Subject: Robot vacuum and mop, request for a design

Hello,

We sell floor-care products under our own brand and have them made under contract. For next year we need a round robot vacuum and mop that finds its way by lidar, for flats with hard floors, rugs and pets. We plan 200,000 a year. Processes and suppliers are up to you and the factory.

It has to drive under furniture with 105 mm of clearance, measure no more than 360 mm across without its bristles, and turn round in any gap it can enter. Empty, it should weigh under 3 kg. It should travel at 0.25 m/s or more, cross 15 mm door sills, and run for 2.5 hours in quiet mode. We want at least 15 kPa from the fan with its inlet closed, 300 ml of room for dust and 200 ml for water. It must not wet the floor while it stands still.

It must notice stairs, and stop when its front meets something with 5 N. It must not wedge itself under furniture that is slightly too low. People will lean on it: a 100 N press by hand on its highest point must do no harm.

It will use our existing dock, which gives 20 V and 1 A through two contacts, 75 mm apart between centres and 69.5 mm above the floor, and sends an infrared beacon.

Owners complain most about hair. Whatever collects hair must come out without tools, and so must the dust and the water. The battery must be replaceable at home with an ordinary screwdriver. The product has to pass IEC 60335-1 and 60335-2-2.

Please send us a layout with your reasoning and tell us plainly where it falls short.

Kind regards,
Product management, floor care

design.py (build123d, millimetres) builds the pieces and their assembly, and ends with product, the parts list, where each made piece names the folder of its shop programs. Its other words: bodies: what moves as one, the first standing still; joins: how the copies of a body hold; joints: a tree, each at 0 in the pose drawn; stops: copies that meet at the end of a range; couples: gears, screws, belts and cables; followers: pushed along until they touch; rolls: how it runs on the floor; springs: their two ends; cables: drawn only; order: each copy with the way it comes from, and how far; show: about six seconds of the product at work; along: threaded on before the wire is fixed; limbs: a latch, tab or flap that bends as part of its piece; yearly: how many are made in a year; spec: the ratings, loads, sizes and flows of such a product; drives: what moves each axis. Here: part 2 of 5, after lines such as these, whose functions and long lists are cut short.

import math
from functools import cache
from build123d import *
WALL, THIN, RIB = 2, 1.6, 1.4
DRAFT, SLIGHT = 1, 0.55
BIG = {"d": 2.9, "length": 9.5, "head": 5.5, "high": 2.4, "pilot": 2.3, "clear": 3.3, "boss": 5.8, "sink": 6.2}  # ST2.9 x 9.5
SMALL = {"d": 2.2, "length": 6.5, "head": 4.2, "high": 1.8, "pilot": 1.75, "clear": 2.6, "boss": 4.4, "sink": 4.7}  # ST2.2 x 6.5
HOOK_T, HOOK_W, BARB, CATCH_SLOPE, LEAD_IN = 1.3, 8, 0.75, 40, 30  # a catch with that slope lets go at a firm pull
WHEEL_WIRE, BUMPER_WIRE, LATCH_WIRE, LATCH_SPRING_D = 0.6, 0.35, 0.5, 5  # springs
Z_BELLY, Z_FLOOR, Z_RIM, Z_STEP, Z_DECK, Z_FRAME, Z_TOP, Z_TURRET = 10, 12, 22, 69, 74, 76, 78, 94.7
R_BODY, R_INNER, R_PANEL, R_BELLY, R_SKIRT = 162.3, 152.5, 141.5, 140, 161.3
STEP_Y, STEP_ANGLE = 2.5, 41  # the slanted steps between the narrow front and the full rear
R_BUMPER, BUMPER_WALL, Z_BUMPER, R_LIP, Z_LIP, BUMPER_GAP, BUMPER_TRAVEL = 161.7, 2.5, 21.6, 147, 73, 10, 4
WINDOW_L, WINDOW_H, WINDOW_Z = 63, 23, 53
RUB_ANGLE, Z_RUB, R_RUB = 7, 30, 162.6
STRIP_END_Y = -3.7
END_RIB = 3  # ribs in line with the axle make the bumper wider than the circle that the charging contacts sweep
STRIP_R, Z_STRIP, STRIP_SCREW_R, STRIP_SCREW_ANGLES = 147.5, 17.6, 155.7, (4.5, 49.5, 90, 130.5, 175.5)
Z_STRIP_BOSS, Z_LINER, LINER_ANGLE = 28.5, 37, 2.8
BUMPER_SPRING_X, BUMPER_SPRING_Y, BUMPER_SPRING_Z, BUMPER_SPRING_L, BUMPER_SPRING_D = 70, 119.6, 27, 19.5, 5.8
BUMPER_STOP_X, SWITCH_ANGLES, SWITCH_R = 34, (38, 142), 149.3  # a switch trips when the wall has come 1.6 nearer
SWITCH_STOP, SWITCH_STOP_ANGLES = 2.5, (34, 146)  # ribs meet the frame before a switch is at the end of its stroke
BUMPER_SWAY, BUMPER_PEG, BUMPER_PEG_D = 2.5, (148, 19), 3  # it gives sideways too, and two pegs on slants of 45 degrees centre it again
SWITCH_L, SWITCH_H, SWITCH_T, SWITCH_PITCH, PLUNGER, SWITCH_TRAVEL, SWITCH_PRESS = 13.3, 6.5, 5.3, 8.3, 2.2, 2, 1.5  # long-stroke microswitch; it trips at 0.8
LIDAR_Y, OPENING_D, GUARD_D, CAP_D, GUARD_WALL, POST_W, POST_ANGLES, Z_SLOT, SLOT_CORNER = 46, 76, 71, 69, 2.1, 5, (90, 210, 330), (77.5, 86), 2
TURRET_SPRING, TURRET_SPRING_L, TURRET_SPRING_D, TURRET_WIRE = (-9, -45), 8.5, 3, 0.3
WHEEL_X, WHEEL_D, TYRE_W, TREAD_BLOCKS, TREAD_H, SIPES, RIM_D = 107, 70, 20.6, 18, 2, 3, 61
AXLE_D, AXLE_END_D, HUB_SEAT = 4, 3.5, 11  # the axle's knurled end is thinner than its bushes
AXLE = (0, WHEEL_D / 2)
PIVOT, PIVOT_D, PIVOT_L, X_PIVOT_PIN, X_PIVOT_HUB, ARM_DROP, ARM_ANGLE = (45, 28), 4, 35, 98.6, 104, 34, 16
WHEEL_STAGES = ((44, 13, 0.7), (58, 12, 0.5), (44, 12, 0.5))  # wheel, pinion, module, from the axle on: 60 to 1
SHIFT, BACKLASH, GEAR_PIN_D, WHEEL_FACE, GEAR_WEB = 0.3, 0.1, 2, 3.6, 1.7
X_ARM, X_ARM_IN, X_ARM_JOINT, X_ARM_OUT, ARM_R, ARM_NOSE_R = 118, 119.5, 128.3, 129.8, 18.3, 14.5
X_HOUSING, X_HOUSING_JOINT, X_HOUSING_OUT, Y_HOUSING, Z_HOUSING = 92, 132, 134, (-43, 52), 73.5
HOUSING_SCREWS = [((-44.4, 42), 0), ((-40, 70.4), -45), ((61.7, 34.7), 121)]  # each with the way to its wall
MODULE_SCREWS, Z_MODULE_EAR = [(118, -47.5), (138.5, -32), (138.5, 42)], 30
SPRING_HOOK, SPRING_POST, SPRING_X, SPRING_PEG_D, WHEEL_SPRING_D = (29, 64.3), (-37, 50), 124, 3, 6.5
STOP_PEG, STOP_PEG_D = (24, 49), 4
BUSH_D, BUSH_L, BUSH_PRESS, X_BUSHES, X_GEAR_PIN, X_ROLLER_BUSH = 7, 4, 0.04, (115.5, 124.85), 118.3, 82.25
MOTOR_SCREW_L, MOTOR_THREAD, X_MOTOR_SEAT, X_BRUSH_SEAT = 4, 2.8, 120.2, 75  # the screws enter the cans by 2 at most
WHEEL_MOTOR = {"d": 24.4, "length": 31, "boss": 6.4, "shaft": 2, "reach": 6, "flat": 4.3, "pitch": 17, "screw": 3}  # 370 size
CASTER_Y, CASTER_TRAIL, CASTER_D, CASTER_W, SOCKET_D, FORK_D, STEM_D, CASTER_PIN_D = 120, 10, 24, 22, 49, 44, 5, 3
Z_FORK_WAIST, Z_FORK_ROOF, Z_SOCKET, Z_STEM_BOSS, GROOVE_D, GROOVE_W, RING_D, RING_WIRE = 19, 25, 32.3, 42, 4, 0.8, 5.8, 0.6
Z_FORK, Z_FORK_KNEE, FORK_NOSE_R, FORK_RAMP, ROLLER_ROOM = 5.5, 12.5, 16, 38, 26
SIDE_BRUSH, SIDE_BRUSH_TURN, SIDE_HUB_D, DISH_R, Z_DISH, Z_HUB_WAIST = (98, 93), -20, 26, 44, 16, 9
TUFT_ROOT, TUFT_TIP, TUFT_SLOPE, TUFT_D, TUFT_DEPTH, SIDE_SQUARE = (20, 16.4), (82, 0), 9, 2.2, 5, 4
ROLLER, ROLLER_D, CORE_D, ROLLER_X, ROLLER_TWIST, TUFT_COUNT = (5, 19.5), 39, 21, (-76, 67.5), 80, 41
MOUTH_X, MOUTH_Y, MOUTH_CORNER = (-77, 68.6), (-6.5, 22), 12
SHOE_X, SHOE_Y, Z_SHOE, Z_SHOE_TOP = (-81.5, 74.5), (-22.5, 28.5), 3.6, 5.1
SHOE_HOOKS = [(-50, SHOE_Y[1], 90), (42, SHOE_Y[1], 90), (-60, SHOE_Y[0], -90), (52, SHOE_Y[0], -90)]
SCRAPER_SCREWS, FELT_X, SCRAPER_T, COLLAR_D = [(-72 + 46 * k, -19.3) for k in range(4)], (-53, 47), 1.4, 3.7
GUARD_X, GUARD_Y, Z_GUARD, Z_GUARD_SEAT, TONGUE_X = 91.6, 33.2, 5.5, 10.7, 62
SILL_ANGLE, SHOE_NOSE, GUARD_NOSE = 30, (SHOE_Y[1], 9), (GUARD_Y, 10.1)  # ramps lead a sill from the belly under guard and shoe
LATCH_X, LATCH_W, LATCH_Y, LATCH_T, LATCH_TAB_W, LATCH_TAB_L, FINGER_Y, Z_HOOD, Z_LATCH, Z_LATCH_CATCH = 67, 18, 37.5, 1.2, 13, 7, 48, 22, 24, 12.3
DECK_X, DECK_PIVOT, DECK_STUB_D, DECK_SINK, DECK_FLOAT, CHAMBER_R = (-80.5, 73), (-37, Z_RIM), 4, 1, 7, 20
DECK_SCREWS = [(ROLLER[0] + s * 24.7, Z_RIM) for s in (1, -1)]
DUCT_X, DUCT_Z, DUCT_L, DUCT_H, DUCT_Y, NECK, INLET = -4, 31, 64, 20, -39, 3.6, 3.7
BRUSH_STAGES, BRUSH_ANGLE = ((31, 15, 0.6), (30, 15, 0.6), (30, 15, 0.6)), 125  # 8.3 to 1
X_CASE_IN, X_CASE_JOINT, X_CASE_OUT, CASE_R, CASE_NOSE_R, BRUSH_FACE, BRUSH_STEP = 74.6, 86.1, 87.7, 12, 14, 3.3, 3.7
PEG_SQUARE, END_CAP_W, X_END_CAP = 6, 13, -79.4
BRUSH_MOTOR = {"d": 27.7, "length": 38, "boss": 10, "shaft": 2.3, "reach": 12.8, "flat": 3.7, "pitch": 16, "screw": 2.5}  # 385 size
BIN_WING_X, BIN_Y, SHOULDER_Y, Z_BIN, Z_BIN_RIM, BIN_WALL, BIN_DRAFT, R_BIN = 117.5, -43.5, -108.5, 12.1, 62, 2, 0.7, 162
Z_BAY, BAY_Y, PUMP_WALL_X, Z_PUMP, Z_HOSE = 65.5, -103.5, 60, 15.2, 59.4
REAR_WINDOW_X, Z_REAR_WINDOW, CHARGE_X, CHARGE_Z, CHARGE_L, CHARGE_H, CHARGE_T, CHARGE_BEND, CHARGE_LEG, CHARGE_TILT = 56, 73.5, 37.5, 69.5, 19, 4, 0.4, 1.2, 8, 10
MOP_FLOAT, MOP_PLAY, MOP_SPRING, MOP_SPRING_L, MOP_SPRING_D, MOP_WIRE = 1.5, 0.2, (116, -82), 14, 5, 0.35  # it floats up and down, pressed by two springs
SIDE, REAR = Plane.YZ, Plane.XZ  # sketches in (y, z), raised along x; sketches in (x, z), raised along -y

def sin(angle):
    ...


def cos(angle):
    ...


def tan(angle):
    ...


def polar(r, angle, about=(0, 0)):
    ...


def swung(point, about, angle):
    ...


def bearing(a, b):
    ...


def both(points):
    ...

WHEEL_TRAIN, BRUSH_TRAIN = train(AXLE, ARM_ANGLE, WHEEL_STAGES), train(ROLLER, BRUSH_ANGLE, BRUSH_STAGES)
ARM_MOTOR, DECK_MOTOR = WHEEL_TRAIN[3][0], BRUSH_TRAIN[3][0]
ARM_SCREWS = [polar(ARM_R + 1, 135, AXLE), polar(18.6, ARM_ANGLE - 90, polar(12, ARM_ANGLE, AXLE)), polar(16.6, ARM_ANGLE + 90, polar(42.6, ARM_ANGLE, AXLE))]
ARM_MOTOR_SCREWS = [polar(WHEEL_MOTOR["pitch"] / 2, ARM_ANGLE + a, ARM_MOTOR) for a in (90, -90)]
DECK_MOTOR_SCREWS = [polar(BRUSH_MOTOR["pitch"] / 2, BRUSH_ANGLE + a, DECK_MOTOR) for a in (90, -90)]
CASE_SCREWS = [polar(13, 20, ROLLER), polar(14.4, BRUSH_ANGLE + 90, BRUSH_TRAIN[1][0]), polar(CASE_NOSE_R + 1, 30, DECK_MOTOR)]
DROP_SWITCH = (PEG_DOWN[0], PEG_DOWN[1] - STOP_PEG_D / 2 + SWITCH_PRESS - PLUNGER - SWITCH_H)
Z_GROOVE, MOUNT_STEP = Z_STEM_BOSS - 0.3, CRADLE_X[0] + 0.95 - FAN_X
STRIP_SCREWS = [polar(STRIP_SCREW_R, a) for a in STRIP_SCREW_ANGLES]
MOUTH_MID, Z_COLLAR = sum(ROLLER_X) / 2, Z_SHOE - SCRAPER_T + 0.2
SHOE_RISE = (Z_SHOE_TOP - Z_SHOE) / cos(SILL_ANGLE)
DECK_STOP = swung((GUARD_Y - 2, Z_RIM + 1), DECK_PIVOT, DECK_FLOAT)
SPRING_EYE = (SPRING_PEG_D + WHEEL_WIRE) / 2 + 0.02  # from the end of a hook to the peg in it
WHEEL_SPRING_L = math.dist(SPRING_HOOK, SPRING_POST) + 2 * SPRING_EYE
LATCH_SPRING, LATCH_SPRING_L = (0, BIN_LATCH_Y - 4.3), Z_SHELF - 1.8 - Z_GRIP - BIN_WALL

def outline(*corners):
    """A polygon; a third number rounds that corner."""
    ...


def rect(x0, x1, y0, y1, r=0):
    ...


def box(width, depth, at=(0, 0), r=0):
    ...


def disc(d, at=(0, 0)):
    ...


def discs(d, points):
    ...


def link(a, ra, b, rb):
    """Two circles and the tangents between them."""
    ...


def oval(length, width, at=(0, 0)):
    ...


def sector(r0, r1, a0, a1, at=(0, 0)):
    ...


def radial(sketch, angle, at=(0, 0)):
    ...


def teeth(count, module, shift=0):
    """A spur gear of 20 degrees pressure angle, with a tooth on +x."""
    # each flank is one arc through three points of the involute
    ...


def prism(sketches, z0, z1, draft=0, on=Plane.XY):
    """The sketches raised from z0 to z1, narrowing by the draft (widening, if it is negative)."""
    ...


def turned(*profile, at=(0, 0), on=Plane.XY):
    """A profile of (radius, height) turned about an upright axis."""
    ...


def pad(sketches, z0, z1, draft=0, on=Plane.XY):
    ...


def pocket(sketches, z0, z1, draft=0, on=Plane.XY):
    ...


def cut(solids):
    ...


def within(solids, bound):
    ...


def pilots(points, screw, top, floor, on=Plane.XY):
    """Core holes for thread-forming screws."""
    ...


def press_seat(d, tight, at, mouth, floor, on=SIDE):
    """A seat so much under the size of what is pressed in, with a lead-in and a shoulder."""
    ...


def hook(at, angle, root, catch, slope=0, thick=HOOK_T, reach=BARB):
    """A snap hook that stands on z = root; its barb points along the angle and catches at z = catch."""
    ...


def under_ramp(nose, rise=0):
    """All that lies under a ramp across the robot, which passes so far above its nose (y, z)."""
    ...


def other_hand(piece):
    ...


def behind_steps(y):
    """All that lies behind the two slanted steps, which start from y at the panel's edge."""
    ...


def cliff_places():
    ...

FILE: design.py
@cache
def make_cap_disc():
    thick, r = 1.1, CAP_D / 2 - 1
    rings = [p for k in range(22, 0, -1) for p in ((1.45 * k + 0.35, thick), (1.45 * k, thick - 0.12), (1.45 * k - 0.35, thick))]
    with BuildPart() as cap:
        add(turned((0, 0), (r, 0), (r - 0.05, thick), *rings, (0, thick)))
    return cap.part


# ---------------------------------------------------------------- bumper and windows
def bumper_wall(z):
    """The inside radius of the bumper's wall."""
    return R_BUMPER - BUMPER_WALL - (z - Z_BUMPER) * tan(SLIGHT)


def bumper_ends(z0, z1):
    return prism(behind_steps(STEP_Y + BUMPER_GAP), z0, z1, -SLIGHT)


@cache
def make_bumper():
    top = bumper_wall(Z_TOP) + BUMPER_WALL
    with BuildPart() as bumper:
        # wall and coved lip
        add(Rot(0, 0, -90) * turned((R_BUMPER, Z_BUMPER), (top, Z_TOP, 0.4), (top - 2, Z_TOP, 0.4), (top - 6, Z_LIP + 0.9, 9), (R_LIP + 0.1, Z_LIP, 0.6), (R_LIP, Z_STEP + 0.05), (R_LIP + 1.6, Z_STEP + 0.05), (R_LIP + 1.7, Z_LIP - 1.6),
                   (top - 5.2, Z_LIP - 0.8, 6), (bumper_wall(Z_TOP - 3.4), Z_TOP - 3.4), (bumper_wall(Z_BUMPER), Z_BUMPER)))
        for side in (1, -1):  # a rib on each end, ramped fore and aft, and hollow so that the glossy wall shows no sink mark
            pad(outline(*[(side * (R_BUMPER + u), v) for u, v in ((END_RIB, -0.5), (END_RIB, 1.5), (-2, 11.5), (-2, -5.5))]), Z_BUMPER, Z_LIP, SLIGHT)
            pocket(outline(*[(side * (R_BUMPER + u), v) for u, v in ((END_RIB - BUMPER_WALL, 0), (END_RIB - BUMPER_WALL, 0.9), (-3.7, 9.3), (-3.7, 0))]), Z_BUMPER, Z_LIP - BUMPER_WALL, SLIGHT)
        cut(bumper_ends(Z_BUMPER - 1, Z_TOP + 1))
        pocket(oval(WINDOW_L, WINDOW_H, (0, WINDOW_Z)), -R_BODY - 1, -R_INNER, on=REAR)
    return bumper.part


@cache
def make_bumper_liner():
    """A band inside the bumper; it carries the bosses and ribs that would mark the glossy wall."""
    outer = bumper_wall(Z_BUMPER) - 0.07
    face = BUMPER_SPRING_Y + BUMPER_SPRING_L - (BUMPER_SPRING_Z - Z_BUMPER) * tan(SLIGHT)
    stop = math.sqrt(R_INNER ** 2 - (BUMPER_STOP_X - 0.6) ** 2) + BUMPER_TRAVEL + 0.03
    seats = [rect(x - THIN / 2, x + THIN / 2, face, R_BODY) for x in (BUMPER_SPRING_X, -BUMPER_SPRING_X)]
    stops = [rect(x - 0.6, x + 0.6, stop, R_BODY) for x in (BUMPER_STOP_X, -BUMPER_STOP_X)] + [radial(rect(R_INNER + SWITCH_STOP, R_BODY, -0.6, 0.6), a) for a in SWITCH_STOP_ANGLES]
    grip = BUMPER_SPRING_D / 2 - BUMPER_WIRE - 0.05
    tongue = outline(*[(face + u, BUMPER_SPRING_Z + s * v) for s in (1, -1) for u, v in ((0.5, grip), (-1.2, grip), (-BUMPER_TRAVEL, 1))[::s]])  # each spring is pushed onto one, and goes on with the bumper
    with BuildPart() as liner:
        pad(sector(outer - WALL, outer, LINER_ANGLE, 180 - LINER_ANGLE), Z_BUMPER, Z_LINER, SLIGHT)
        pad([rib & disc(2 * outer - THIN) for rib in seats + stops], Z_BUMPER, BUMPER_SPRING_Z + BUMPER_SPRING_D / 2 + 0.5, SLIGHT)
        for x in (BUMPER_SPRING_X, -BUMPER_SPRING_X):
            pad(tongue, x - 0.6, x + 0.6, on=SIDE)
        pad(discs(SMALL["boss"] + 0.3, STRIP_SCREWS), Z_BUMPER, Z_STRIP_BOSS, SLIGHT)
        pilots(STRIP_SCREWS, SMALL, Z_BUMPER, Z_STRIP_BOSS)
    return liner.part


def ring_wall(r0, r1):
    """A shell that leans as the walls do; r0 and r1 are its radii at the bumper's foot."""
    lean = (Z_TOP - Z_BUMPER) * tan(SLIGHT)
    return turned((r0, Z_BUMPER), (r1, Z_BUMPER), (r1 - lean, Z_TOP), (r0 - lean, Z_TOP))


@cache
def make_front_window():
    inner = R_BUMPER - BUMPER_WALL
    with BuildPart() as window:
        add(within(prism(oval(WINDOW_L - 0.3, WINDOW_H - 0.3, (0, WINDOW_Z)), -140, -R_BODY - 1, on=REAR), ring_wall(inner - 0.1, R_BUMPER)))
        add(within(prism(oval(WINDOW_L + 2, WINDOW_H + 6, (0, WINDOW_Z)), -140, -R_BODY - 1, on=REAR), ring_wall(inner - 1.2, inner - 0.03)))  # flange
        cut(within(prism(oval(WINDOW_L - 4, WINDOW_H - 4, (0, WINDOW_Z)), -140, -R_BODY - 1, on=REAR), ring_wall(inner - 2, inner + 0.6)))
    return window.part


@cache
def make_rub_strip():
    lean = (Z_RUB - Z_BUMPER) * tan(SLIGHT)
    with BuildPart() as strip:
        revolve(radial(Plane.XZ * outline((R_BUMPER + 0.02, Z_BUMPER), (R_RUB, Z_BUMPER), (R_RUB - 0.1, Z_RUB, 0.5), (R_BUMPER + 0.02 - lean, Z_RUB)), RUB_ANGLE), Axis.Z, 180 - 2 * RUB_ANGLE)
    return strip.part


@cache
def make_bumper_strip():
    with BuildPart() as strip:
        add(turned((STRIP_R, Z_STRIP), (R_BUMPER - 3.7, Z_STRIP, 4), (R_BUMPER, Z_BUMPER - 1.2), (R_BUMPER, Z_BUMPER), (R_BUMPER - 2.4, Z_BUMPER), (R_BUMPER - 4.6, Z_STRIP + 1.9), (STRIP_R, Z_STRIP + 1.9)))
        pocket(behind_steps(STEP_Y + BUMPER_TRAVEL + 1) + rect(-R_BODY, R_BODY, -R_BODY, STRIP_END_Y), Z_STRIP, Z_BUMPER)
        # it leaves the cliff sensors, the side brush and the caster free
        pocket([place * outline((-17, 6), (-13, -9.5, 5), (13, -9.5, 5), (17, 6)) for place in cliff_places()], Z_STRIP, Z_BUMPER)
        pocket([disc(41.6, SIDE_BRUSH), disc(SOCKET_D + 13, (0, CASTER_Y))], Z_STRIP, Z_BUMPER)
        pad(discs(SMALL["sink"] + 2, STRIP_SCREWS), Z_STRIP + 1, Z_BUMPER)
        pad(discs(BUMPER_PEG_D, both([BUMPER_PEG])), Z_STRIP + 1, Z_BUMPER)
        pocket(discs(SMALL["sink"], STRIP_SCREWS), Z_STRIP - 1, Z_BUMPER - THIN)
        pocket(discs(SMALL["clear"], STRIP_SCREWS), Z_STRIP, Z_BUMPER)
    return strip.part


def charge_place(side):
    """A charging contact: its face on z = 0, its legs along +y of the robot."""
    return Pos(side * CHARGE_X, -math.sqrt((R_BODY + 0.75) ** 2 - CHARGE_X ** 2), CHARGE_Z) * Rot(0, 90 - side * 90, 0) * Rot(0, 0, CHARGE_TILT) * Rot(-90, 0, 0)


def contact_section():
    """The contact's strip, seen edge-on: a face and two parallel legs that lean by the tilt."""
    half, t, leg, r = CHARGE_L / 2, CHARGE_T, CHARGE_LEG, CHARGE_BEND
    foot, across = (leg * sin(CHARGE_TILT), leg * cos(CHARGE_TILT)), t / cos(CHARGE_TILT)
    shift = t * tan(CHARGE_TILT)
    ends = [(s * half + foot[0], foot[1]) for s in (-1, 1)]
    inner = lambda p, s: (p[0] - s * t * cos(CHARGE_TILT), p[1] + s * t * sin(CHARGE_TILT))
    return outline(ends[0], (-half, 0, r + t), (half, 0, r + t), ends[1], inner(ends[1], 1), (half - across + shift, t, r), (-half + across + shift, t, r), inner(ends[0], -1))


@cache
def make_charging_contact():
    with BuildPart() as contact:
        pad(contact_section(), -CHARGE_H / 2, CHARGE_H / 2, on=REAR)
    return contact.part


@cache
def make_rear_window():
    inner = R_BODY - WALL
    with BuildPart() as window:
        add(within(prism(rect(-REAR_WINDOW_X, REAR_WINDOW_X, Z_BAY, Z_REAR_WINDOW - 0.15), 140, R_BODY + 1, on=REAR), ring_wall(inner - 0.1, R_BODY)))
        add(within(prism([rect(s * (REAR_WINDOW_X - 3), s * (REAR_WINDOW_X + 6), Z_BAY, Z_REAR_WINDOW - 0.15) for s in (1, -1)], 140, R_BODY + 1, on=REAR), ring_wall(inner - 1.4, inner - 0.03)))  # flanges
        for side in (1, -1):
            add(charge_place(side) * prism(box(CHARGE_L - 4.2, CHARGE_H), CHARGE_T, 2.4)[0])
            legs = [side * (CHARGE_X + v * (CHARGE_L / 2 * cos(CHARGE_TILT) - 0.5)) for v in (1, -1)]
            pocket([box(1.1, CHARGE_H, (x, CHARGE_Z)) for x in legs], 140, R_BODY + 1, on=REAR)
    return window.part


# ---------------------------------------------------------------- wheel modules
def housing_profile(inset=0):
    """The wheel housing from the side; the room inside is open below."""
    rear, front, foot = Y_HOUSING[0] + inset, Y_HOUSING[1] - inset, Z_RIM - inset
    return outline((rear, foot), (front, foot), (front, 30.5 + inset * 0.6), (66.5 - inset, 39.3 + inset * 0.6, 5 - inset), (66.5 - inset, 66.5 - inset, 15 - inset),
                   (38 - inset / 4, 66.5 - inset, 4 + inset), (24 - inset / 4, Z_HOUSING - inset, 10 - inset), (rear, Z_HOUSING - inset, 14 - inset))


def module_ear(x0, x1, y0, y1):
    """A foot for a screw, with draft toward x1."""
    return prism(rect(y0, y1, Z_MODULE_EAR - 0.05, Z_MODULE_EAR + WALL + 0.05), x0, x1, SLIGHT, SIDE)


def pivot_core(grow=0):
    """The hollow that keeps the pivot's boss from being solid."""
    return link(PIVOT, 2.4 + grow, (PIVOT[0] + 2.8, PIVOT[1]), 2.3 + grow)


def cover_lugs():
    """Lugs outside the housing's wall, for the cover's screws."""
    return [link(p, SMALL["boss"] / 2, polar(2.2, a, p), SMALL["boss"] / 2 - 0.01) for p, a in HOUSING_SCREWS]


@cache
def make_wheel_housing_right():
    inside, seat = X_HOUSING + THIN, MODULE_SCREWS[0]
    with BuildPart() as housing:
        pad(housing_profile(), X_HOUSING_JOINT, X_HOUSING, SLIGHT, SIDE)
        pad(cover_lugs(), X_HOUSING_JOINT, X_HOUSING_JOINT - 7.5, SLIGHT, SIDE)
        add(module_ear(X_HOUSING_JOINT, seat[0] - 5, seat[1] - 4, Y_HOUSING[0] + 1))
        pocket(housing_profile(THIN), X_HOUSING_JOINT, inside, SLIGHT, SIDE)
        pilots([p for p, _ in HOUSING_SCREWS], SMALL, X_HOUSING_JOINT, X_HOUSING_JOINT - 6.3, SIDE)
        pocket(disc(BIG["clear"], seat), Z_MODULE_EAR - 1, Z_MODULE_EAR + WALL + 1)
        # the pivot's boss with a rib and a gusset, and the spring's post, each tied to the wall
        pad(disc(PIVOT_D + 3.2, PIVOT) + rect(PIVOT[0], Y_HOUSING[1] - 1.3, PIVOT[1] - 3.4, PIVOT[1] + 3.4), X_PIVOT_HUB - 0.2, inside, -SLIGHT, SIDE)
        pad(rect(PIVOT[0] - 30, PIVOT[0], PIVOT[1] - 2, PIVOT[1] + 2), inside + 2.2, inside, -SLIGHT, SIDE)
        pad(rect(PIVOT[0] - 8, PIVOT[0], PIVOT[1] - RIB / 2, PIVOT[1] + RIB / 2), X_PIVOT_HUB - 2, inside, -SLIGHT, SIDE)
        pocket(disc(PIVOT_D + 0.06, PIVOT), X_PIVOT_HUB - 0.2, X_PIVOT_PIN, on=SIDE)
        pocket(disc(PIVOT_D + 0.6, PIVOT), X_PIVOT_HUB - 0.2, X_PIVOT_HUB - 1.6, 15, SIDE)
        pocket(pivot_core(), X_HOUSING, X_PIVOT_PIN - THIN, SLIGHT, SIDE)
        pad(disc(SPRING_PEG_D - 0.15, SPRING_POST), X_HOUSING_JOINT + 1, SPRING_X - 4, -SLIGHT, SIDE)
        pad(disc(SPRING_PEG_D + 0.6, SPRING_POST) + rect(Y_HOUSING[0] + 1.3, SPRING_POST[0], SPRING_POST[1] - 0.5, SPRING_POST[1] + 0.5), SPRING_X - 4, inside, -SLIGHT, SIDE)
        # the window in which the motor swings; bearing and upper stop of the brush deck
        pocket(link(ARM_MOTOR, WHEEL_MOTOR["d"] / 2 + 1.1, swung(ARM_MOTOR, PIVOT, ARM_DROP), WHEEL_MOTOR["d"] / 2 + 1.3), X_HOUSING, inside, on=SIDE)
        pocket(disc(DECK_STUB_D + 0.3, (DECK_PIVOT[0], DECK_PIVOT[1] + 0.1)), X_HOUSING, inside, on=SIDE)
        pad(rect(DECK_STOP[0] - 4, DECK_STOP[0] + 3, DECK_STOP[1] + 0.03, DECK_STOP[1] + THIN), X_HOUSING, X_HOUSING - 3, on=SIDE)
    return housing.part


@cache
def make_housing_cover_right():
    reach, start = math.dist(STOP_PEG, PIVOT), bearing(PIVOT, STOP_PEG)
    track = sector(reach - STOP_PEG_D / 2 - 0.3, reach + STOP_PEG_D / 2 + 0.3, start - (lap := math.degrees((STOP_PEG_D / 2 + 0.02) / reach)) - 1, start + ARM_DROP + lap, PIVOT)
    crown = ARM_ANGLE + math.degrees(math.acos((ARM_R - ARM_NOSE_R) / math.dist(AXLE, ARM_MOTOR)))
    with BuildPart() as cover:
        pad(housing_profile() + cover_lugs(), X_HOUSING_JOINT, X_HOUSING_OUT, on=SIDE)
        for x, y in MODULE_SCREWS[1:]:
            add(module_ear(X_HOUSING_OUT, x + 4, y - 4.6, y + 4.6))
            pad([rect(v - 0.6, v + 0.6, Z_MODULE_EAR + 1, Z_MODULE_EAR + 8) for v in (y - 4, y + 4)], X_HOUSING_OUT, x + 3, SLIGHT, SIDE)
            pocket(disc(BIG["clear"], (x, y)), Z_MODULE_EAR - 1, Z_MODULE_EAR + WALL + 1)
        pad(disc(PIVOT_D + 3.2, PIVOT), X_HOUSING_JOINT, X_ARM_OUT + 0.2, on=SIDE)
        pad(disc(PIVOT_D + 3.2, PIVOT), X_HOUSING_OUT, X_HOUSING_OUT + 1.1, on=SIDE)  # a cap keeps the pivot pin in
        pocket(disc(PIVOT_D + 0.1, PIVOT), X_ARM_OUT, X_HOUSING_OUT - 0.1, on=SIDE)
        pad(radial(rect(ARM_R, ARM_R + 10, -4, -2.4), crown, AXLE), X_HOUSING_JOINT, X_ARM_JOINT - 0.7, SLIGHT, SIDE)  # the robot's weight rests on this web
        pocket([track, disc(SPRING_PEG_D + 0.1, SPRING_POST), *discs(SMALL["clear"], [p for p, _ in HOUSING_SCREWS])], X_HOUSING_JOINT, X_HOUSING_OUT, on=SIDE)
        pad([disc(1.95, (DROP_SWITCH[0] + v * SWITCH_PITCH / 2, DROP_SWITCH[1] + 1.5)) for v in (1, -1)], X_HOUSING_OUT, X_HOUSING_OUT + 3, on=SIDE)
    return cover.part


def arm_profile():
    body = link(AXLE, ARM_R, ARM_MOTOR, ARM_NOSE_R)
    return body + link(PIVOT, PIVOT_D / 2 + 2, (PIVOT[0] - 3, PIVOT[1] + 6), PIVOT_D / 2 + 2.1) + discs(SMALL["boss"], ARM_SCREWS)


def hook_ear():
    return link(SPRING_HOOK, 3, (SPRING_HOOK[0] + 2, SPRING_HOOK[1] - 6), 4)

@cache
def make_arm_case_right():
    pins = [centre for centre, _ in WHEEL_TRAIN[1:3]]
    with BuildPart() as case:
        pad(arm_profile(), X_ARM_JOINT, X_ARM, 0.7, SIDE)
        pad(hook_ear(), X_ARM_IN, X_ARM, on=SIDE)
        pad(disc(SPRING_PEG_D - 0.13, SPRING_HOOK), X_ARM_OUT - 0.1, X_ARM_IN, -SLIGHT, SIDE)
        pad(disc(BUSH_D + 3, AXLE), X_ARM, X_BUSHES[0] - 1.1, DRAFT, SIDE)
        pad(disc(PIVOT_D + 3.7, PIVOT), X_ARM, X_PIVOT_HUB, SLIGHT, SIDE)  # the pivot's hub reaches in over the tyre's middle, so that the arm does not rock
        pocket(link(AXLE, ARM_R - 1.5, ARM_MOTOR, ARM_NOSE_R - 1.5), X_ARM_JOINT, X_ARM_IN, 0.7, SIDE)
        pad(discs(4.4, pins), X_ARM_IN, X_ARM_IN + 0.25, on=SIDE)
        pad(discs(3.4, pins), X_ARM, X_GEAR_PIN - 1.2, on=SIDE)
        pad(discs(6, ARM_MOTOR_SCREWS), X_ARM_IN, X_MOTOR_SEAT, on=SIDE)
        pocket(discs(GEAR_PIN_D + 0.05, pins), X_GEAR_PIN - 0.1, X_ARM_JOINT, on=SIDE)
        press_seat(BUSH_D, BUSH_PRESS, AXLE, X_ARM_IN, X_BUSHES[0])
        pocket(disc(PIVOT_D + 0.25, PIVOT), X_PIVOT_HUB, X_ARM_JOINT, -SLIGHT, SIDE)
        pocket([disc(AXLE_D + 0.6, AXLE), disc(WHEEL_MOTOR["boss"] + 0.1, ARM_MOTOR), *discs(3.2, ARM_MOTOR_SCREWS)], X_BUSHES[0] - 2, X_ARM_JOINT, on=SIDE)
        pilots(ARM_SCREWS, SMALL, X_ARM_JOINT, X_ARM + 1.2, SIDE)
    return case.part


@cache
def make_arm_cover_right():
    pins = [centre for centre, _ in WHEEL_TRAIN[1:3]]
    with BuildPart() as cover:
        pad(arm_profile() + hook_ear(), X_ARM_JOINT, X_ARM_OUT, on=SIDE)
        pad(disc(BUSH_D + 2.8, AXLE), X_ARM_JOINT, X_BUSHES[1], SLIGHT, SIDE)
        pad(discs(4.4, pins), X_ARM_JOINT, X_ARM_JOINT - 0.25, on=SIDE)
        pad(disc(STOP_PEG_D + 0.04, STOP_PEG), X_ARM_OUT, X_HOUSING_OUT + 4.4, SLIGHT, SIDE)
        press_seat(BUSH_D, BUSH_PRESS, AXLE, X_BUSHES[1], X_BUSHES[1] + BUSH_L)
        pad(disc(3.2, ARM_MOTOR), X_ARM_JOINT, X_ARM + WHEEL_MOTOR["reach"] + 0.4, on=SIDE)  # keeps the pinion on
        pocket([disc(AXLE_D + 0.6, AXLE), disc(PIVOT_D + 0.25, PIVOT), disc(SPRING_PEG_D, SPRING_HOOK), *discs(SMALL["clear"], ARM_SCREWS)], X_BUSHES[1], X_ARM_OUT, on=SIDE)
        pad(discs(4.4, pins), X_ARM_OUT, X_GEAR_PIN + 13.2, on=SIDE)
        pocket(discs(GEAR_PIN_D + 0.05, pins), X_ARM_JOINT - 1, X_GEAR_PIN + 12.2, on=SIDE)
    return cover.part


def make_wheel_housing_left():
    return other_hand(make_wheel_housing_right())


def make_housing_cover_left():
    return other_hand(make_housing_cover_right())


def make_arm_case_left():
    return other_hand(make_arm_case_right())


def make_arm_cover_left():
    return other_hand(make_arm_cover_right())


def double_gear(wheel, pinion, face, length):
    """A wheel from z = 0 to its face width, with a pinion on top; wheel and pinion are (teeth, module)."""
    rim = wheel[1] * (wheel[0] / 2 - 1.25 - SHIFT) - 1.5
    with BuildPart() as gear:
        pad(teeth(*wheel, -SHIFT), 0, face)
        pad(teeth(*pinion, SHIFT), face, length)
        pocket(disc(2 * rim) - disc(5.2), 0, face - GEAR_WEB, DRAFT)
        pocket(disc(GEAR_PIN_D + 0.2), 0, length)
    return gear.part


def pinion(count, module, shaft, length):
    with BuildPart() as gear:
        pad(teeth(count, module, SHIFT), 0, length)
        pocket(shaft_section(shaft - 0.06), 0, length)
    return gear.part


def shaft_section(d):
    """A motor's shaft with its flat."""
    return disc(d) & rect(-d, d * 0.32, -d, d)


@cache
def make_wheel_pinion():
    return pinion(*WHEEL_STAGES[2][1:], WHEEL_MOTOR["shaft"], WHEEL_FACE + 0.3)


@cache
def make_first_gear():
    return double_gear(WHEEL_STAGES[2][::2], WHEEL_STAGES[1][1:], WHEEL_FACE, 8)


@cache
def make_second_gear():
    return double_gear(WHEEL_STAGES[1][::2], WHEEL_STAGES[0][1:], WHEEL_FACE, 8)


@cache
def make_axle_gear():
    with BuildPart() as gear:
        pad(teeth(*WHEEL_STAGES[0][::2], -SHIFT), 0, WHEEL_FACE + 0.3)
        pad(disc(8.4), WHEEL_FACE + 0.3, 4.9)
        pocket(disc(24.4) - disc(8.4), 0, WHEEL_FACE - GEAR_WEB, DRAFT)
        pocket(disc(AXLE_D - 0.08), 0, 4.9)
        pocket(disc(AXLE_D + 0.6), 4.9, 4.1, 25)
    return gear.part


def axle_profile():
    """(radius, height) from the wheel's face outward: the end that the hub is pressed onto, a shoulder, and the journal."""
    length, thin, r = X_BUSHES[1] + BUSH_L - (WHEEL_X - TYRE_W / 2) - 0.3, AXLE_END_D / 2, AXLE_D / 2 - 0.01
    return [(0, 0.5), (thin - 0.4, 0.5), (thin, 0.9), (thin, HUB_SEAT - 0.4), (r, HUB_SEAT), (r, length - 0.4), (r - 0.4, length), (0, length)]


@cache
def make_wheel_axle():
    with BuildPart() as axle:
        add(turned(*axle_profile()))
    return axle.part


def rim(grow=0):
    """The hub's outside; z = 0 is the middle of the tyre and +z points outboard."""
    return prism(disc(RIM_D + grow), -TYRE_W / 2, TYRE_W / 2, -SLIGHT)


@cache
def make_wheel_hub():
    face, end = -TYRE_W / 2, X_BUSHES[0] - 1.35 - WHEEL_X
    with BuildPart() as hub:
        add(rim())
        pocket(disc(RIM_D - 3.6), TYRE_W / 2, face + THIN, SLIGHT)
        pad(disc(AXLE_D + 4.2), end, face + THIN, -SLIGHT)
        pad([radial(rect(3.6, RIM_D / 2 - 1.2, -0.5, 0.5), 60 * k) for k in range(6)], end - 3, face + THIN, -SLIGHT)
        pocket(disc(AXLE_END_D - 0.05), face, end)
        pocket(disc(AXLE_D + 0.5), end, face + HUB_SEAT, SLIGHT)
        pocket(disc(AXLE_D), face + HUB_SEAT, face + HUB_SEAT - 0.5, 31)
    return hub.part


@cache
def make_tyre():
    sole, pitch = WHEEL_D / 2 - TREAD_H, 360 / TREAD_BLOCKS
    with BuildPart() as tyre:
        for side, start in ((1, 0), (-1, pitch / 2)):
            blocks = [sector(sole - 1, WHEEL_D / 2, start + k * pitch - pitch * 0.33, start + k * pitch + pitch * 0.33) for k in range(TREAD_BLOCKS)]
            pad(disc(2 * sole), 0, side * TYRE_W / 2, SLIGHT)
            pad(blocks, 0, side * TYRE_W / 2, SLIGHT)
            pocket([radial(box(1.4, 0.5, (WHEEL_D / 2 + 0.3, 0)), start + pitch * (k + 0.66 * (n / (SIPES + 1) - 0.5))) for k in range(TREAD_BLOCKS) for n in range(1, SIPES + 1)], 0, side * TYRE_W / 2, -SLIGHT)
        cut(rim())
    return tyre.part


def coil(outer, wire, length):
    with BuildPart() as spring:  # the room that its turns take
        pad(disc(outer) - disc(outer - 2 * wire), 0, length)
    return spring.part


def make_wheel_spring():
    with BuildPart() as spring:
        add(coil(WHEEL_SPRING_D, WHEEL_WIRE, WHEEL_SPRING_L))
        pocket(discs(SPRING_PEG_D + 0.1, [(0, SPRING_EYE), (0, WHEEL_SPRING_L - SPRING_EYE)]), -WHEEL_SPRING_D, WHEEL_SPRING_D, on=REAR)  # the hooks' eyes
    return spring.part


def make_bumper_spring():
    return coil(BUMPER_SPRING_D, BUMPER_WIRE, BUMPER_SPRING_L)


def make_turret_spring():
    return coil(TURRET_SPRING_D, TURRET_WIRE, TURRET_SPRING_L)


def make_mop_spring():
    return coil(MOP_SPRING_D, MOP_WIRE, MOP_SPRING_L)


def make_latch_spring():
    return coil(LATCH_SPRING_D, LATCH_WIRE, LATCH_SPRING_L)


# ---------------------------------------------------------------- caster
def fork_body(inset=0):
    """A bowl, its front cut to a ramp that rides up a threshold."""
    r, low = FORK_D / 2 - inset, Z_FORK + inset
    bowl = turned((0, low), (r - 9.5 + inset * 0.6, low, 6), (r - 0.8, Z_FORK_KNEE + inset / 2, 4), (r, Z_FORK_WAIST), (r + (0.15 if inset else -0.2), Z_FORK_ROOF + WALL), (0, Z_FORK_ROOF + WALL))
    foot = FORK_NOSE_R - 2 / tan(FORK_RAMP) - inset / sin(FORK_RAMP)
    return (bowl & turned((0, Z_FORK - 2), (foot, Z_FORK - 2), (foot + 30 / tan(FORK_RAMP), Z_FORK + 28), (0, Z_FORK + 28), at=(0, -CASTER_TRAIL))).solids()[0]


def roller_room(grow=0):
    half = ROLLER_ROOM / 2 + grow
    return prism(outline((-half, -FORK_D), (half, -FORK_D), (half, 4 + grow, 9 + grow), (-half, 4 + grow, 9 + grow)), 3, Z_FORK_ROOF + grow, SLIGHT)[0]


@cache
def make_caster_fork():
    with BuildPart() as fork:
        add(fork_body())
        cut(fork_body(1.8) - roller_room(WALL))
        cut(roller_room())
        ribs = prism([rect(s * (CASTER_W / 2 + 0.4), s * (ROLLER_ROOM / 2 + 0.5), -CASTER_TRAIL - 2.9, -CASTER_TRAIL + 2.9) for s in (1, -1)], Z_FORK_ROOF + 0.5, CASTER_D / 2 - 2.8, SLIGHT)
        add(within(ribs, fork_body()))  # they carry the pin and keep the roller in the middle
        pad(disc(STEM_D + 4), Z_FORK_ROOF + WALL, Z_SOCKET - 0.05, SLIGHT)
        pocket(disc(STEM_D - 0.08), Z_FORK_ROOF, Z_SOCKET)
        pocket(disc(CASTER_PIN_D - 0.08, (-CASTER_TRAIL, CASTER_D / 2)), -FORK_D / 2, FORK_D / 2, on=SIDE)
    return fork.part


@cache
def make_caster_roller():
    r, half = CASTER_D / 2, CASTER_W / 2
    with BuildPart() as roller:
        with BuildSketch(Plane.XZ):
            with BuildLine():
                ThreePointArc((r - 2.2, -half), (r, 0), (r - 2.2, half))
                Polyline((r - 2.2, half), (0, half), (0, -half), (r - 2.2, -half))
            make_face()
        revolve(axis=Axis.Z)
        for side in (1, -1):  # cored from both ends
            pocket(disc(CASTER_D - 7.4) - disc(CASTER_PIN_D + 3.4), side * half, side * 1, DRAFT)
            pocket(disc(CASTER_PIN_D + 0.22), 0, side * half, -SLIGHT)
    return roller.part


@cache
def make_caster_stem():
    r, groove = STEM_D / 2 - 0.01, Z_GROOVE - Z_FORK_ROOF
    with BuildPart() as stem:  # the groove takes a grip ring, so that the caster pulls out for cleaning
        add(turned((0, -1.5), (3.5, -1.5, 0.4), (3.5, 0), (r, 0), (r, groove), (GROOVE_D / 2, groove), (GROOVE_D / 2, groove + GROOVE_W), (r, groove + GROOVE_W), (r, groove + 2), (r - 0.4, groove + 2.4), (0, groove + 2.4)))
    return stem.part


# ---------------------------------------------------------------- side brush
def arm_slab(low, high):
    """The cone in which the side brush's arms lie, from low to high about their middle."""
    waist, far = SIDE_HUB_D / 2 + 0.5, 60
    fall = (far - waist) * tan(19)
    return turned((0, Z_HUB_WAIST + low), (waist, Z_HUB_WAIST + low), (far, Z_HUB_WAIST + low - fall), (far, Z_HUB_WAIST + high - fall), (waist, Z_HUB_WAIST + high), (0, Z_HUB_WAIST + high))


def tuft_place(k):
    """A tuft starts at the end of its arm and runs along +x, with z up."""
    return Rot(0, 0, 120 * k) * Pos(*TUFT_ROOT, Z_HUB_WAIST - (math.hypot(*TUFT_ROOT) - SIDE_HUB_D / 2 - 0.5) * tan(19)) * Rot(0, 0, bearing(TUFT_ROOT, TUFT_TIP))


def tuft_root(d, depth, out=0):
    return Rot(0, TUFT_SLOPE, 0) * prism(disc(d), -depth, out, on=SIDE)[0]


def shaft_beads(width, ease=0):
    """The two beads on the side brush's shaft, or with ease the dimples that they snap into."""
    flat, crest = SIDE_SQUARE / 2, SIDE_SQUARE / 2 + 0.3
    return prism(outline(*[(s * x, z) for s in (1, -1) for x, z in ((flat, 8.2 - ease), (crest, 8.9 - ease), (crest, 9.4 + ease), (flat, 9.8 + ease))[::s]]), -width / 2, width / 2, on=REAR)[0]


@cache
def side_brush_star():
    """The hub with its three arms, before the tufts' holes are drilled."""
    r, way = SIDE_HUB_D / 2, bearing(TUFT_ROOT, TUFT_TIP)
    ends = [polar(2.3, way + s * 90, TUFT_ROOT) for s in (1, -1)]
    arm = Face(Wire([Edge.make_three_point_arc((-8, 5.5), (2, 17.6), ends[0]), Edge.make_line(*ends), Edge.make_three_point_arc(ends[1], (4.5, 13.2), (-3.5, 5)), Edge.make_line((-3.5, 5), (-8, 5.5))]))
    with BuildPart() as hub:
        add(turned((0, 5.5), (r - 5, 5.5, 8), (r, Z_HUB_WAIST), (r - 0.1, Z_DISH - 1.5), (0, Z_DISH - 1.5)))
        add(within(prism([radial(arm, 120 * k) for k in range(3)], 0, Z_DISH), arm_slab(-1.9, 1.9)))
        cut(turned((4, 7.3), (r - 5.6, 7.3), (r - 1.9, Z_HUB_WAIST + 1), (r - 1.8, Z_DISH), (3.85, Z_DISH)))
        pad(disc(7.6), Z_DISH - 1.5, Z_DISH - 1.1)
        pocket(box(SIDE_SQUARE + 0.12, SIDE_SQUARE + 0.12), Z_DISH, 7.6)
        cut(shaft_beads(2.6, 0.04))
    return hub.part


@cache
def make_side_brush_hub():
    with BuildPart() as hub:
        add(side_brush_star())
        cut([tuft_place(k) * tuft_root(TUFT_D - 0.1, TUFT_DEPTH, 1) for k in range(3)])
    return hub.part


@cache
def make_tuft():
    """A bunch of nylon bristles, fanned out and bent by the floor."""
    reach, start = math.dist(TUFT_ROOT, TUFT_TIP), tuft_place(0).position.Z
    with BuildPart() as tuft:
        add(tuft_root(TUFT_D, TUFT_DEPTH - 0.7, 3))
        for k in range(-3, 4):
            rows = [(1.5, 0.24 * k, -0.25, 0.42), (14, 0.7 * k, -2.3, 0.4), (36, 1.3 * k, 1 - start, 0.5), (reach - 1 - 0.9 * k, 1.85 * k, 0.6 - start, 0.6)]
            add(Solid.make_loft([Wire.make_polygon([(x, y + w * cos(a) * 1.3, z + w * sin(a) * 0.8 + 0.02 * k) for a in (0, 90, 180, 270)]) for x, y, z, w in rows], ruled=True))
    return tuft.part


@cache
def make_felt_washer():
    with BuildPart() as washer:
        pad(disc(14) - disc(5.4), 0, 1)
    return washer.part


# ---------------------------------------------------------------- main brush
def chamber():
    """The room in which the roller turns."""
    bore = prism(disc(2 * CHAMBER_R + 0.4, ROLLER) + rect(ROLLER[0] - 25, ROLLER[0] + 25, 0, ROLLER[1]), -90, 90, on=SIDE)[0]
    return (bore & prism(rect(DECK_X[0] + THIN, DECK_X[1] - THIN, ROLLER[0] - CHAMBER_R, ROLLER[0] + CHAMBER_R), Z_SHOE_TOP - 1, 45, SLIGHT)[0]).solids()[0]


def tunnel():
    foot = rect(*DECK_X, ROLLER[0] - CHAMBER_R - 1.7, ROLLER[0] + CHAMBER_R + 1.7)
    return (prism(disc(2 * CHAMBER_R + 4, ROLLER), -90, 90, on=SIDE)[0] & prism(foot, Z_RIM, 45, SLIGHT)[0]) + prism(foot, Z_RIM, Z_SHOE_TOP, SLIGHT)[0]


def duct(inset=0):
    return oval(DUCT_L - 2 * inset, DUCT_H - 2 * inset, (DUCT_X, DUCT_Z))


def deck_seats():
    """Seats of the end cap and of the gear case's boss, open below."""
    cap = prism(rect(X_END_CAP - 6.5, DECK_X[0] + 3, ROLLER[0] - END_CAP_W / 2 - 0.3, ROLLER[0] + END_CAP_W / 2 + 0.3), Z_SHOE_TOP - 1, ROLLER[1] + END_CAP_W / 2 + 0.05, SLIGHT)
    return cap + prism(link(ROLLER, 8.15, (ROLLER[0], -5), 8.6), DECK_X[1] - 3, DECK_X[1] + 1, on=SIDE)


def hook_windows():
    return [radial(rect(-2.3, 0.05, -HOOK_W / 2 - 0.3, HOOK_W / 2 + 0.3), a, (x, y)) for x, y, a in SHOE_HOOKS]


@cache
def make_brush_deck():
    rear, front, reach = ROLLER[0] - CHAMBER_R - 1, ROLLER[0] + CHAMBER_R + 1, X_HOUSING - 0.4
    cap_room = rect(X_END_CAP - 8.2, DECK_X[0] + 1, ROLLER[0] - END_CAP_W / 2 - 1.9, ROLLER[0] + END_CAP_W / 2 + 1.9, 1)
    wings = [outline((38, rear), (38, -25), (70, DECK_PIVOT[0] - 2.2), (reach, DECK_PIVOT[0] - 2.2), (reach, -29), (DECK_X[1] - 0.5, -24.5), (DECK_X[1] - 0.5, rear)),
             outline((-46, rear), (-46, -25), (-70, DECK_PIVOT[0] - 2.2), (-reach, DECK_PIVOT[0] - 2.2), (-reach, -29), (DECK_X[0] + 1, rear)),
             outline((55, front), (55, GUARD_Y + 1), (-56, GUARD_Y + 1), (-56, GUARD_Y - 2), (1 - reach, GUARD_Y - 2), (1 - reach, front - 5), (DECK_X[0] + 1, front - 5), (DECK_X[0] + 1, front))]
    with BuildPart() as deck:
        add(tunnel())
        pad(cap_room, Z_RIM, ROLLER[1] + END_CAP_W / 2 + 1.8, SLIGHT)
        pad(cap_room, Z_RIM, ROLLER[1] - END_CAP_W / 2, SLIGHT)
        pad(duct(), -DUCT_Y, -ROLLER[0], -SLIGHT, REAR)
        pad(wings, Z_RIM - 1, Z_RIM + 1)
        for side in (1, -1):
            pad(disc(DECK_STUB_D, DECK_PIVOT), side * 70, side * (X_HOUSING + 2.6), on=SIDE)
        pad([disc(BIG["boss"], p) + rect(p[0], (p[0] + ROLLER[0]) / 2, Z_RIM - 2, Z_RIM + 2) for p in DECK_SCREWS], DECK_X[1], DECK_X[1] - 10.4, on=SIDE)
        pilots(DECK_SCREWS, BIG, DECK_X[1], DECK_X[1] - 9.2, SIDE)
        cut(chamber())
        pocket(duct(THIN), -DUCT_Y, -ROLLER[0], SLIGHT, REAR)
        cut(deck_seats())
        cut(under_ramp(SHOE_NOSE, SHOE_RISE))
        pocket(hook_windows(), Z_RIM, Z_RIM + 6, -SLIGHT)
        pocket(hook_windows(), Z_RIM, Z_SHOE_TOP, -SLIGHT)
        # the comb that strips hair from the roller
        comb = prism([box(1.2, 5, (x, ROLLER[0] + CHAMBER_R - 3.2)) for x in range(-64, 61, 8)], ROLLER[1] + 20, ROLLER[1] + 9, SLIGHT)
        add([s for tooth in within(comb, prism(disc(2 * CHAMBER_R + 2, ROLLER), -90, 90, on=SIDE)[0]) for s in (tooth - prism(disc(ROLLER_D + 0.3, ROLLER), -90, 90, on=SIDE)[0]).solids()])
    return deck.part


def case_profile():
    return link(ROLLER, CASE_R, DECK_MOTOR, CASE_NOSE_R) + discs(SMALL["boss"], CASE_SCREWS)


@cache
def make_gear_case():
    pins = [centre for centre, _ in BRUSH_TRAIN[1:3]]
    with BuildPart() as case:
        pad(case_profile(), DECK_X[1], X_CASE_JOINT, SLIGHT, SIDE)
        pad([link(p, 3.3, (ROLLER[0], ROLLER[1] + 5), 7) for p in DECK_SCREWS], X_CASE_IN, DECK_X[1], on=SIDE)
        pad(disc(16, ROLLER), DECK_X[1], X_CASE_IN - 5.2, SLIGHT, SIDE)
        pocket(link(ROLLER, CASE_R - 1.5, DECK_MOTOR, CASE_NOSE_R - 1.5), X_CASE_JOINT, X_CASE_IN, 0.7, SIDE)
        pad(disc(5, pins[0]), X_CASE_IN, X_CASE_IN + 0.25, on=SIDE)
        pad(disc(5, pins[1]), X_CASE_IN, X_CASE_IN + BRUSH_STEP + 0.25, SLIGHT, SIDE)
        pad(discs(5.4, DECK_MOTOR_SCREWS), X_CASE_IN, X_BRUSH_SEAT, on=SIDE)
        press_seat(13, 2 * BUSH_PRESS, ROLLER, X_CASE_IN, X_CASE_IN - BUSH_L)
        pocket([disc(10.6, ROLLER), disc(BRUSH_MOTOR["boss"] + 0.1, DECK_MOTOR), *discs(2.7, DECK_MOTOR_SCREWS), *discs(BIG["clear"], DECK_SCREWS), *discs(GEAR_PIN_D + 0.05, pins)], X_CASE_IN - 6, X_CASE_IN + 5, on=SIDE)
        pilots(CASE_SCREWS, SMALL, X_CASE_JOINT, X_CASE_IN + 1.6, SIDE)
    return case.part


@cache
def make_gear_cover():
    pins = [centre for centre, _ in BRUSH_TRAIN[1:3]]
    with BuildPart() as cover:
        pad(case_profile(), X_CASE_JOINT, X_CASE_OUT, on=SIDE)
        pad([disc(5, pins[0]), disc(BUSH_D + 2.8, ROLLER)], X_CASE_JOINT, X_ROLLER_BUSH, SLIGHT, SIDE)
        pad(discs(4.4, pins), X_CASE_OUT, X_CASE_OUT + 0.8, on=SIDE)
        pad(disc(5, pins[1]), X_CASE_JOINT, X_CASE_JOINT - 0.2, on=SIDE)
        pocket([disc(AXLE_D + 0.6, ROLLER), *discs(SMALL["clear"], CASE_SCREWS)], X_CASE_IN, X_CASE_OUT, on=SIDE)
        pocket(discs(GEAR_PIN_D + 0.05, pins), X_CASE_IN, X_CASE_OUT - 0.2, on=SIDE)
        press_seat(BUSH_D, BUSH_PRESS, ROLLER, X_ROLLER_BUSH, X_ROLLER_BUSH + BUSH_L)
    return cover.part


@cache
def make_brush_pinion():
    return pinion(*BRUSH_STAGES[2][1:], BRUSH_MOTOR["shaft"], BRUSH_FACE + 0.2)


@cache
def make_brush_gear():
    return double_gear(BRUSH_STAGES[1][::2], BRUSH_STAGES[0][1:], BRUSH_FACE, BRUSH_FACE + BRUSH_STEP)


@cache
def make_socket_gear():
    with BuildPart() as gear:
        pad(teeth(*BRUSH_STAGES[0][::2], -SHIFT), 0, BRUSH_FACE)
        pad(disc(9.85), 0, -5.4)
        pad(disc(6.4), BRUSH_FACE, 2 * BRUSH_STEP - 0.3, SLIGHT)
        pad(disc(AXLE_D - 0.15), BRUSH_FACE, 11.6)
        pocket(box(PEG_SQUARE + 0.3, PEG_SQUARE + 0.3, r=1.2), -5.4, 1.2, SLIGHT)
        pocket(disc(2.4), 1.2, 2 * BRUSH_STEP - 2.2, SLIGHT)
    return gear.part


def core_body():
    """The roller's core along z, its middle on z = 0."""
    half = (ROLLER_X[1] - ROLLER_X[0]) / 2
    return prism(disc(CORE_D), -half, half)[0]


def twist(z):
    """The shallow V in which blades and bristles stand."""
    half = (ROLLER_X[1] - ROLLER_X[0]) / 2
    return ROLLER_TWIST * (0.5 - (math.hypot(z, 12) - 12) / (math.hypot(half, 12) - 12))


def tip_radius(z):
    """Blades and bristles are trimmed at the ends, where the mouth's corners lie."""
    half = (ROLLER_X[1] - ROLLER_X[0]) / 2
    return min(ROLLER_D / 2, 15 + (half - abs(z)) * 0.45)


def vane(r0, r1, thick, stations):
    """A strip that follows the V, from radius r0 to r1(z)."""
    return Solid.make_loft([Wire.make_polygon([(*swung((r, v), (0, 0), twist(z)), z) for r, v in ((r0, -thick / 2), (r1(z), -thick * 0.35), (r1(z), thick * 0.35), (r0, thick / 2))]) for z in stations], ruled=True)


@cache
def make_roller_core():
    half = (ROLLER_X[1] - ROLLER_X[0]) / 2
    with BuildPart() as core:
        add(core_body())
        for side in (1, -1):  # cored from both ends, with flats that key the plugs
            pocket(plug_section(), side * half, side * 1, SLIGHT)
    return core.part


def plug_section(less=0):
    return disc(CORE_D - 3.4 - less) & box(CORE_D - 5.2 - less, CORE_D)


@cache
def make_roller_blades():
    half, band = (ROLLER_X[1] - ROLLER_X[0]) / 2, 2.5
    stations = [(half - 0.5) * k / 12 for k in range(-12, 13)]
    with BuildPart() as blades:
        add([Rot(0, 0, a) * vane(CORE_D / 2 - 0.5, lambda z: tip_radius(z) - 0.5, 2, stations) for a in (0, 180)])
        for side in (1, -1):
            pad(disc(CORE_D + 3), side * half, side * (half - band))
        cut(core_body())
    return blades.part


@cache
def make_bristle_row():
    reach = (ROLLER_X[1] - ROLLER_X[0]) / 2 - 5
    places = [reach * (2 * k / (TUFT_COUNT - 1) - 1) for k in range(TUFT_COUNT)]
    with BuildPart() as row:
        add(vane(CORE_D / 2 - 0.5, lambda z: CORE_D / 2 + 1.2, 4.6, [(reach + 2) * k / 10 for k in range(-10, 11)]))
        add([Rot(0, 0, twist(z)) * prism(outline(*[polar(1.25, 30 + 60 * k, (0, z)) for k in range(6)]), CORE_D / 2 + 0.3, tip_radius(z) - 0.05, on=SIDE)[0] for z in places])
        cut(core_body())
    return row.part


def roller_plug():
    """A plug in the core's end, with a hair shield on z = 0."""
    pad(disc(CORE_D + 5), 0, 1.4)
    pad(plug_section(-0.09), 0, -8, SLIGHT)
    pocket(plug_section(3.2), -8, 0, SLIGHT)


@cache
def make_drive_plug():
    with BuildPart() as plug:
        roller_plug()
        pad(box(PEG_SQUARE + 0.1, PEG_SQUARE + 0.1, r=1.2), 1.4, 7.6, 5)  # tapered, so that the roller swings out
        pocket(disc(2.6), 0, 6, DRAFT)
    return plug.part


@cache
def make_idle_plug():
    seat = ROLLER_X[0] - X_END_CAP + 0.8
    with BuildPart() as plug:
        roller_plug()
        pad(disc(5.2), 1.4, seat)
        pad(disc(4.06), seat, seat + 4)
        pocket(disc(2), 0, seat - 1, DRAFT)
    return plug.part


@cache
def make_end_cap():
    with BuildPart() as cap:
        pad(box(END_CAP_W, END_CAP_W, r=2.5), 0, 6.2, SLIGHT)
        press_seat(9, 0.09, (0, 0), 0, 4.8, Plane.XY)
        pocket(disc(7), 4.8, 5.2)
    return cap.part


def bellows_body(inset=0):
    """Sections (y, growth): a lip on the deck's duct, over the deck's pivot; a fold that swells ahead of the chassis wall; a neck through it; a nozzle in the bin's inlet."""
    rows = [(DECK_PIVOT[0] + 1.2, 1), (DECK_PIVOT[0] - 0.6, 1), (DUCT_Y - 0.4, NECK - 0.3), (BIN_Y + 2.8, NECK + 0.6), (BIN_Y + 2.2, NECK + 0.25), (BIN_Y - 1.4, NECK + 0.25), (BIN_Y - 2.2, NECK - 0.1)]
    return Solid.make_loft([(REAR.offset(-y) * duct(inset - grow)).outer_wire() for y, grow in rows], ruled=True)


@cache
def make_bellows():
    with BuildPart() as bellows:
        add(bellows_body())
        pad(duct(-NECK - 1.4), -BIN_Y - 0.4, -BIN_Y + 0.25, on=REAR)  # flange behind the wall
        cut(bellows_body(1.2))
    return bellows.part


@cache
def make_brush_shoe():
    (x0, x1), (y0, y1) = MOUTH_X, MOUTH_Y
    mouth = outline((x0, y0), (x1, y0), (x1, y1 - MOUTH_CORNER, 2), (x1 - MOUTH_CORNER, y1, 2), (x0 + MOUTH_CORNER, y1, 2), (x0, y1 - MOUTH_CORNER, 2))
    with BuildPart() as shoe:
        add(within(prism(rect(*SHOE_X, *SHOE_Y, 1), Z_SHOE, Z_GUARD_SEAT + 1), under_ramp(SHOE_NOSE, SHOE_RISE)))
        pad(rect(*SHOE_X, *SHOE_Y, 1), Z_SHOE, Z_SHOE_TOP)
        cut(under_ramp(SHOE_NOSE))  # its front turns up behind the guard, so that a sill lifts the deck
        pocket(mouth, Z_SHOE, Z_GUARD_SEAT + 1)
        pocket(outline((y0, Z_SHOE + 0.3), (y0 + 1, Z_SHOE_TOP + 1), (y0 - 3.8, Z_SHOE_TOP + 1)), x0, x1, on=SIDE)
        # hooks, the lips that locate it on the deck, bosses and the post under the end cap
        root = {1: SHOE_NOSE[1] + 0.5, -1: Z_SHOE_TOP}
        add([hook((x, y), a, root[a // 90], Z_RIM + 1.05, CATCH_SLOPE, 1.45) for x, y, a in SHOE_HOOKS])
        for s in (1, -1):
            pad(box(30, 1.2, (MOUTH_MID, ROLLER[0] + s * (CHAMBER_R + 2.3))), root[s], root[s] + 3, DRAFT)
        pad(discs(SMALL["boss"], SCRAPER_SCREWS), Z_SHOE_TOP + 5, Z_SHOE_TOP, -SLIGHT)
        pad(discs(COLLAR_D, SCRAPER_SCREWS), Z_SHOE, Z_COLLAR)
        pilots(SCRAPER_SCREWS, SMALL, Z_COLLAR, Z_SHOE_TOP + 5)
        pad(rect(SHOE_X[0] + 0.1, SHOE_X[0] + 1.7, ROLLER[0] - 5, ROLLER[0] + 5), Z_SHOE_TOP, ROLLER[1] - END_CAP_W / 2 - 0.05, SLIGHT)
    return shoe.part


@cache
def make_scraper():
    low, edge = Z_SHOE - SCRAPER_T, MOUTH_Y[0]
    with BuildPart() as scraper:
        pad(outline((SHOE_Y[0] + 0.2, low), (edge - 4, low), (edge - 0.6, 0.3), (edge, 1.1), (edge - 3.2, Z_SHOE), (SHOE_Y[0] + 0.2, Z_SHOE)), MOUTH_X[0] - 0.5, MOUTH_X[1] + 2.5, on=SIDE)
        pocket(discs(COLLAR_D + 0.1, SCRAPER_SCREWS), 0, Z_SHOE)
    return scraper.part


@cache
def make_felt_pad():
    with BuildPart() as felt:
        pad(box(20, 7, r=0.6), 0, 1)
    return felt.part


def latch_section():
    """A guard's latch from the side: a leg that leans up from the frame, and a free leg that comes down again."""
    heel, apex, foot = GUARD_Y - THIN - 0.75, LATCH_Y - LATCH_T, Z_GUARD_SEAT - 0.3
    return outline((heel, foot), (heel, Z_FLOOR + 0.5), (GUARD_Y - 0.7, Z_FLOOR + 1.5), (apex - 1.3, Z_LATCH, 1.2), (LATCH_Y - 0.15, Z_LATCH, 1.2), (LATCH_Y, Z_GUARD_SEAT), (apex, Z_GUARD_SEAT),
                   (apex - 0.15, Z_LATCH - LATCH_T - 0.3), (apex - 0.6, Z_LATCH - LATCH_T - 0.3), (GUARD_Y, Z_GUARD_SEAT), (GUARD_Y - 0.3, foot))


def latch_tab():
    """The slanted face that a fingertip presses, from the side."""
    foot, tip = (LATCH_Y, Z_GUARD_SEAT), (LATCH_Y + LATCH_TAB_L, Z_GUARD_SEAT + LATCH_TAB_L)
    return outline(foot, tip, (tip[0], tip[1] + 2), (foot[0] - 0.5, foot[1] + 1.5), (foot[0] - 0.5, foot[1]))
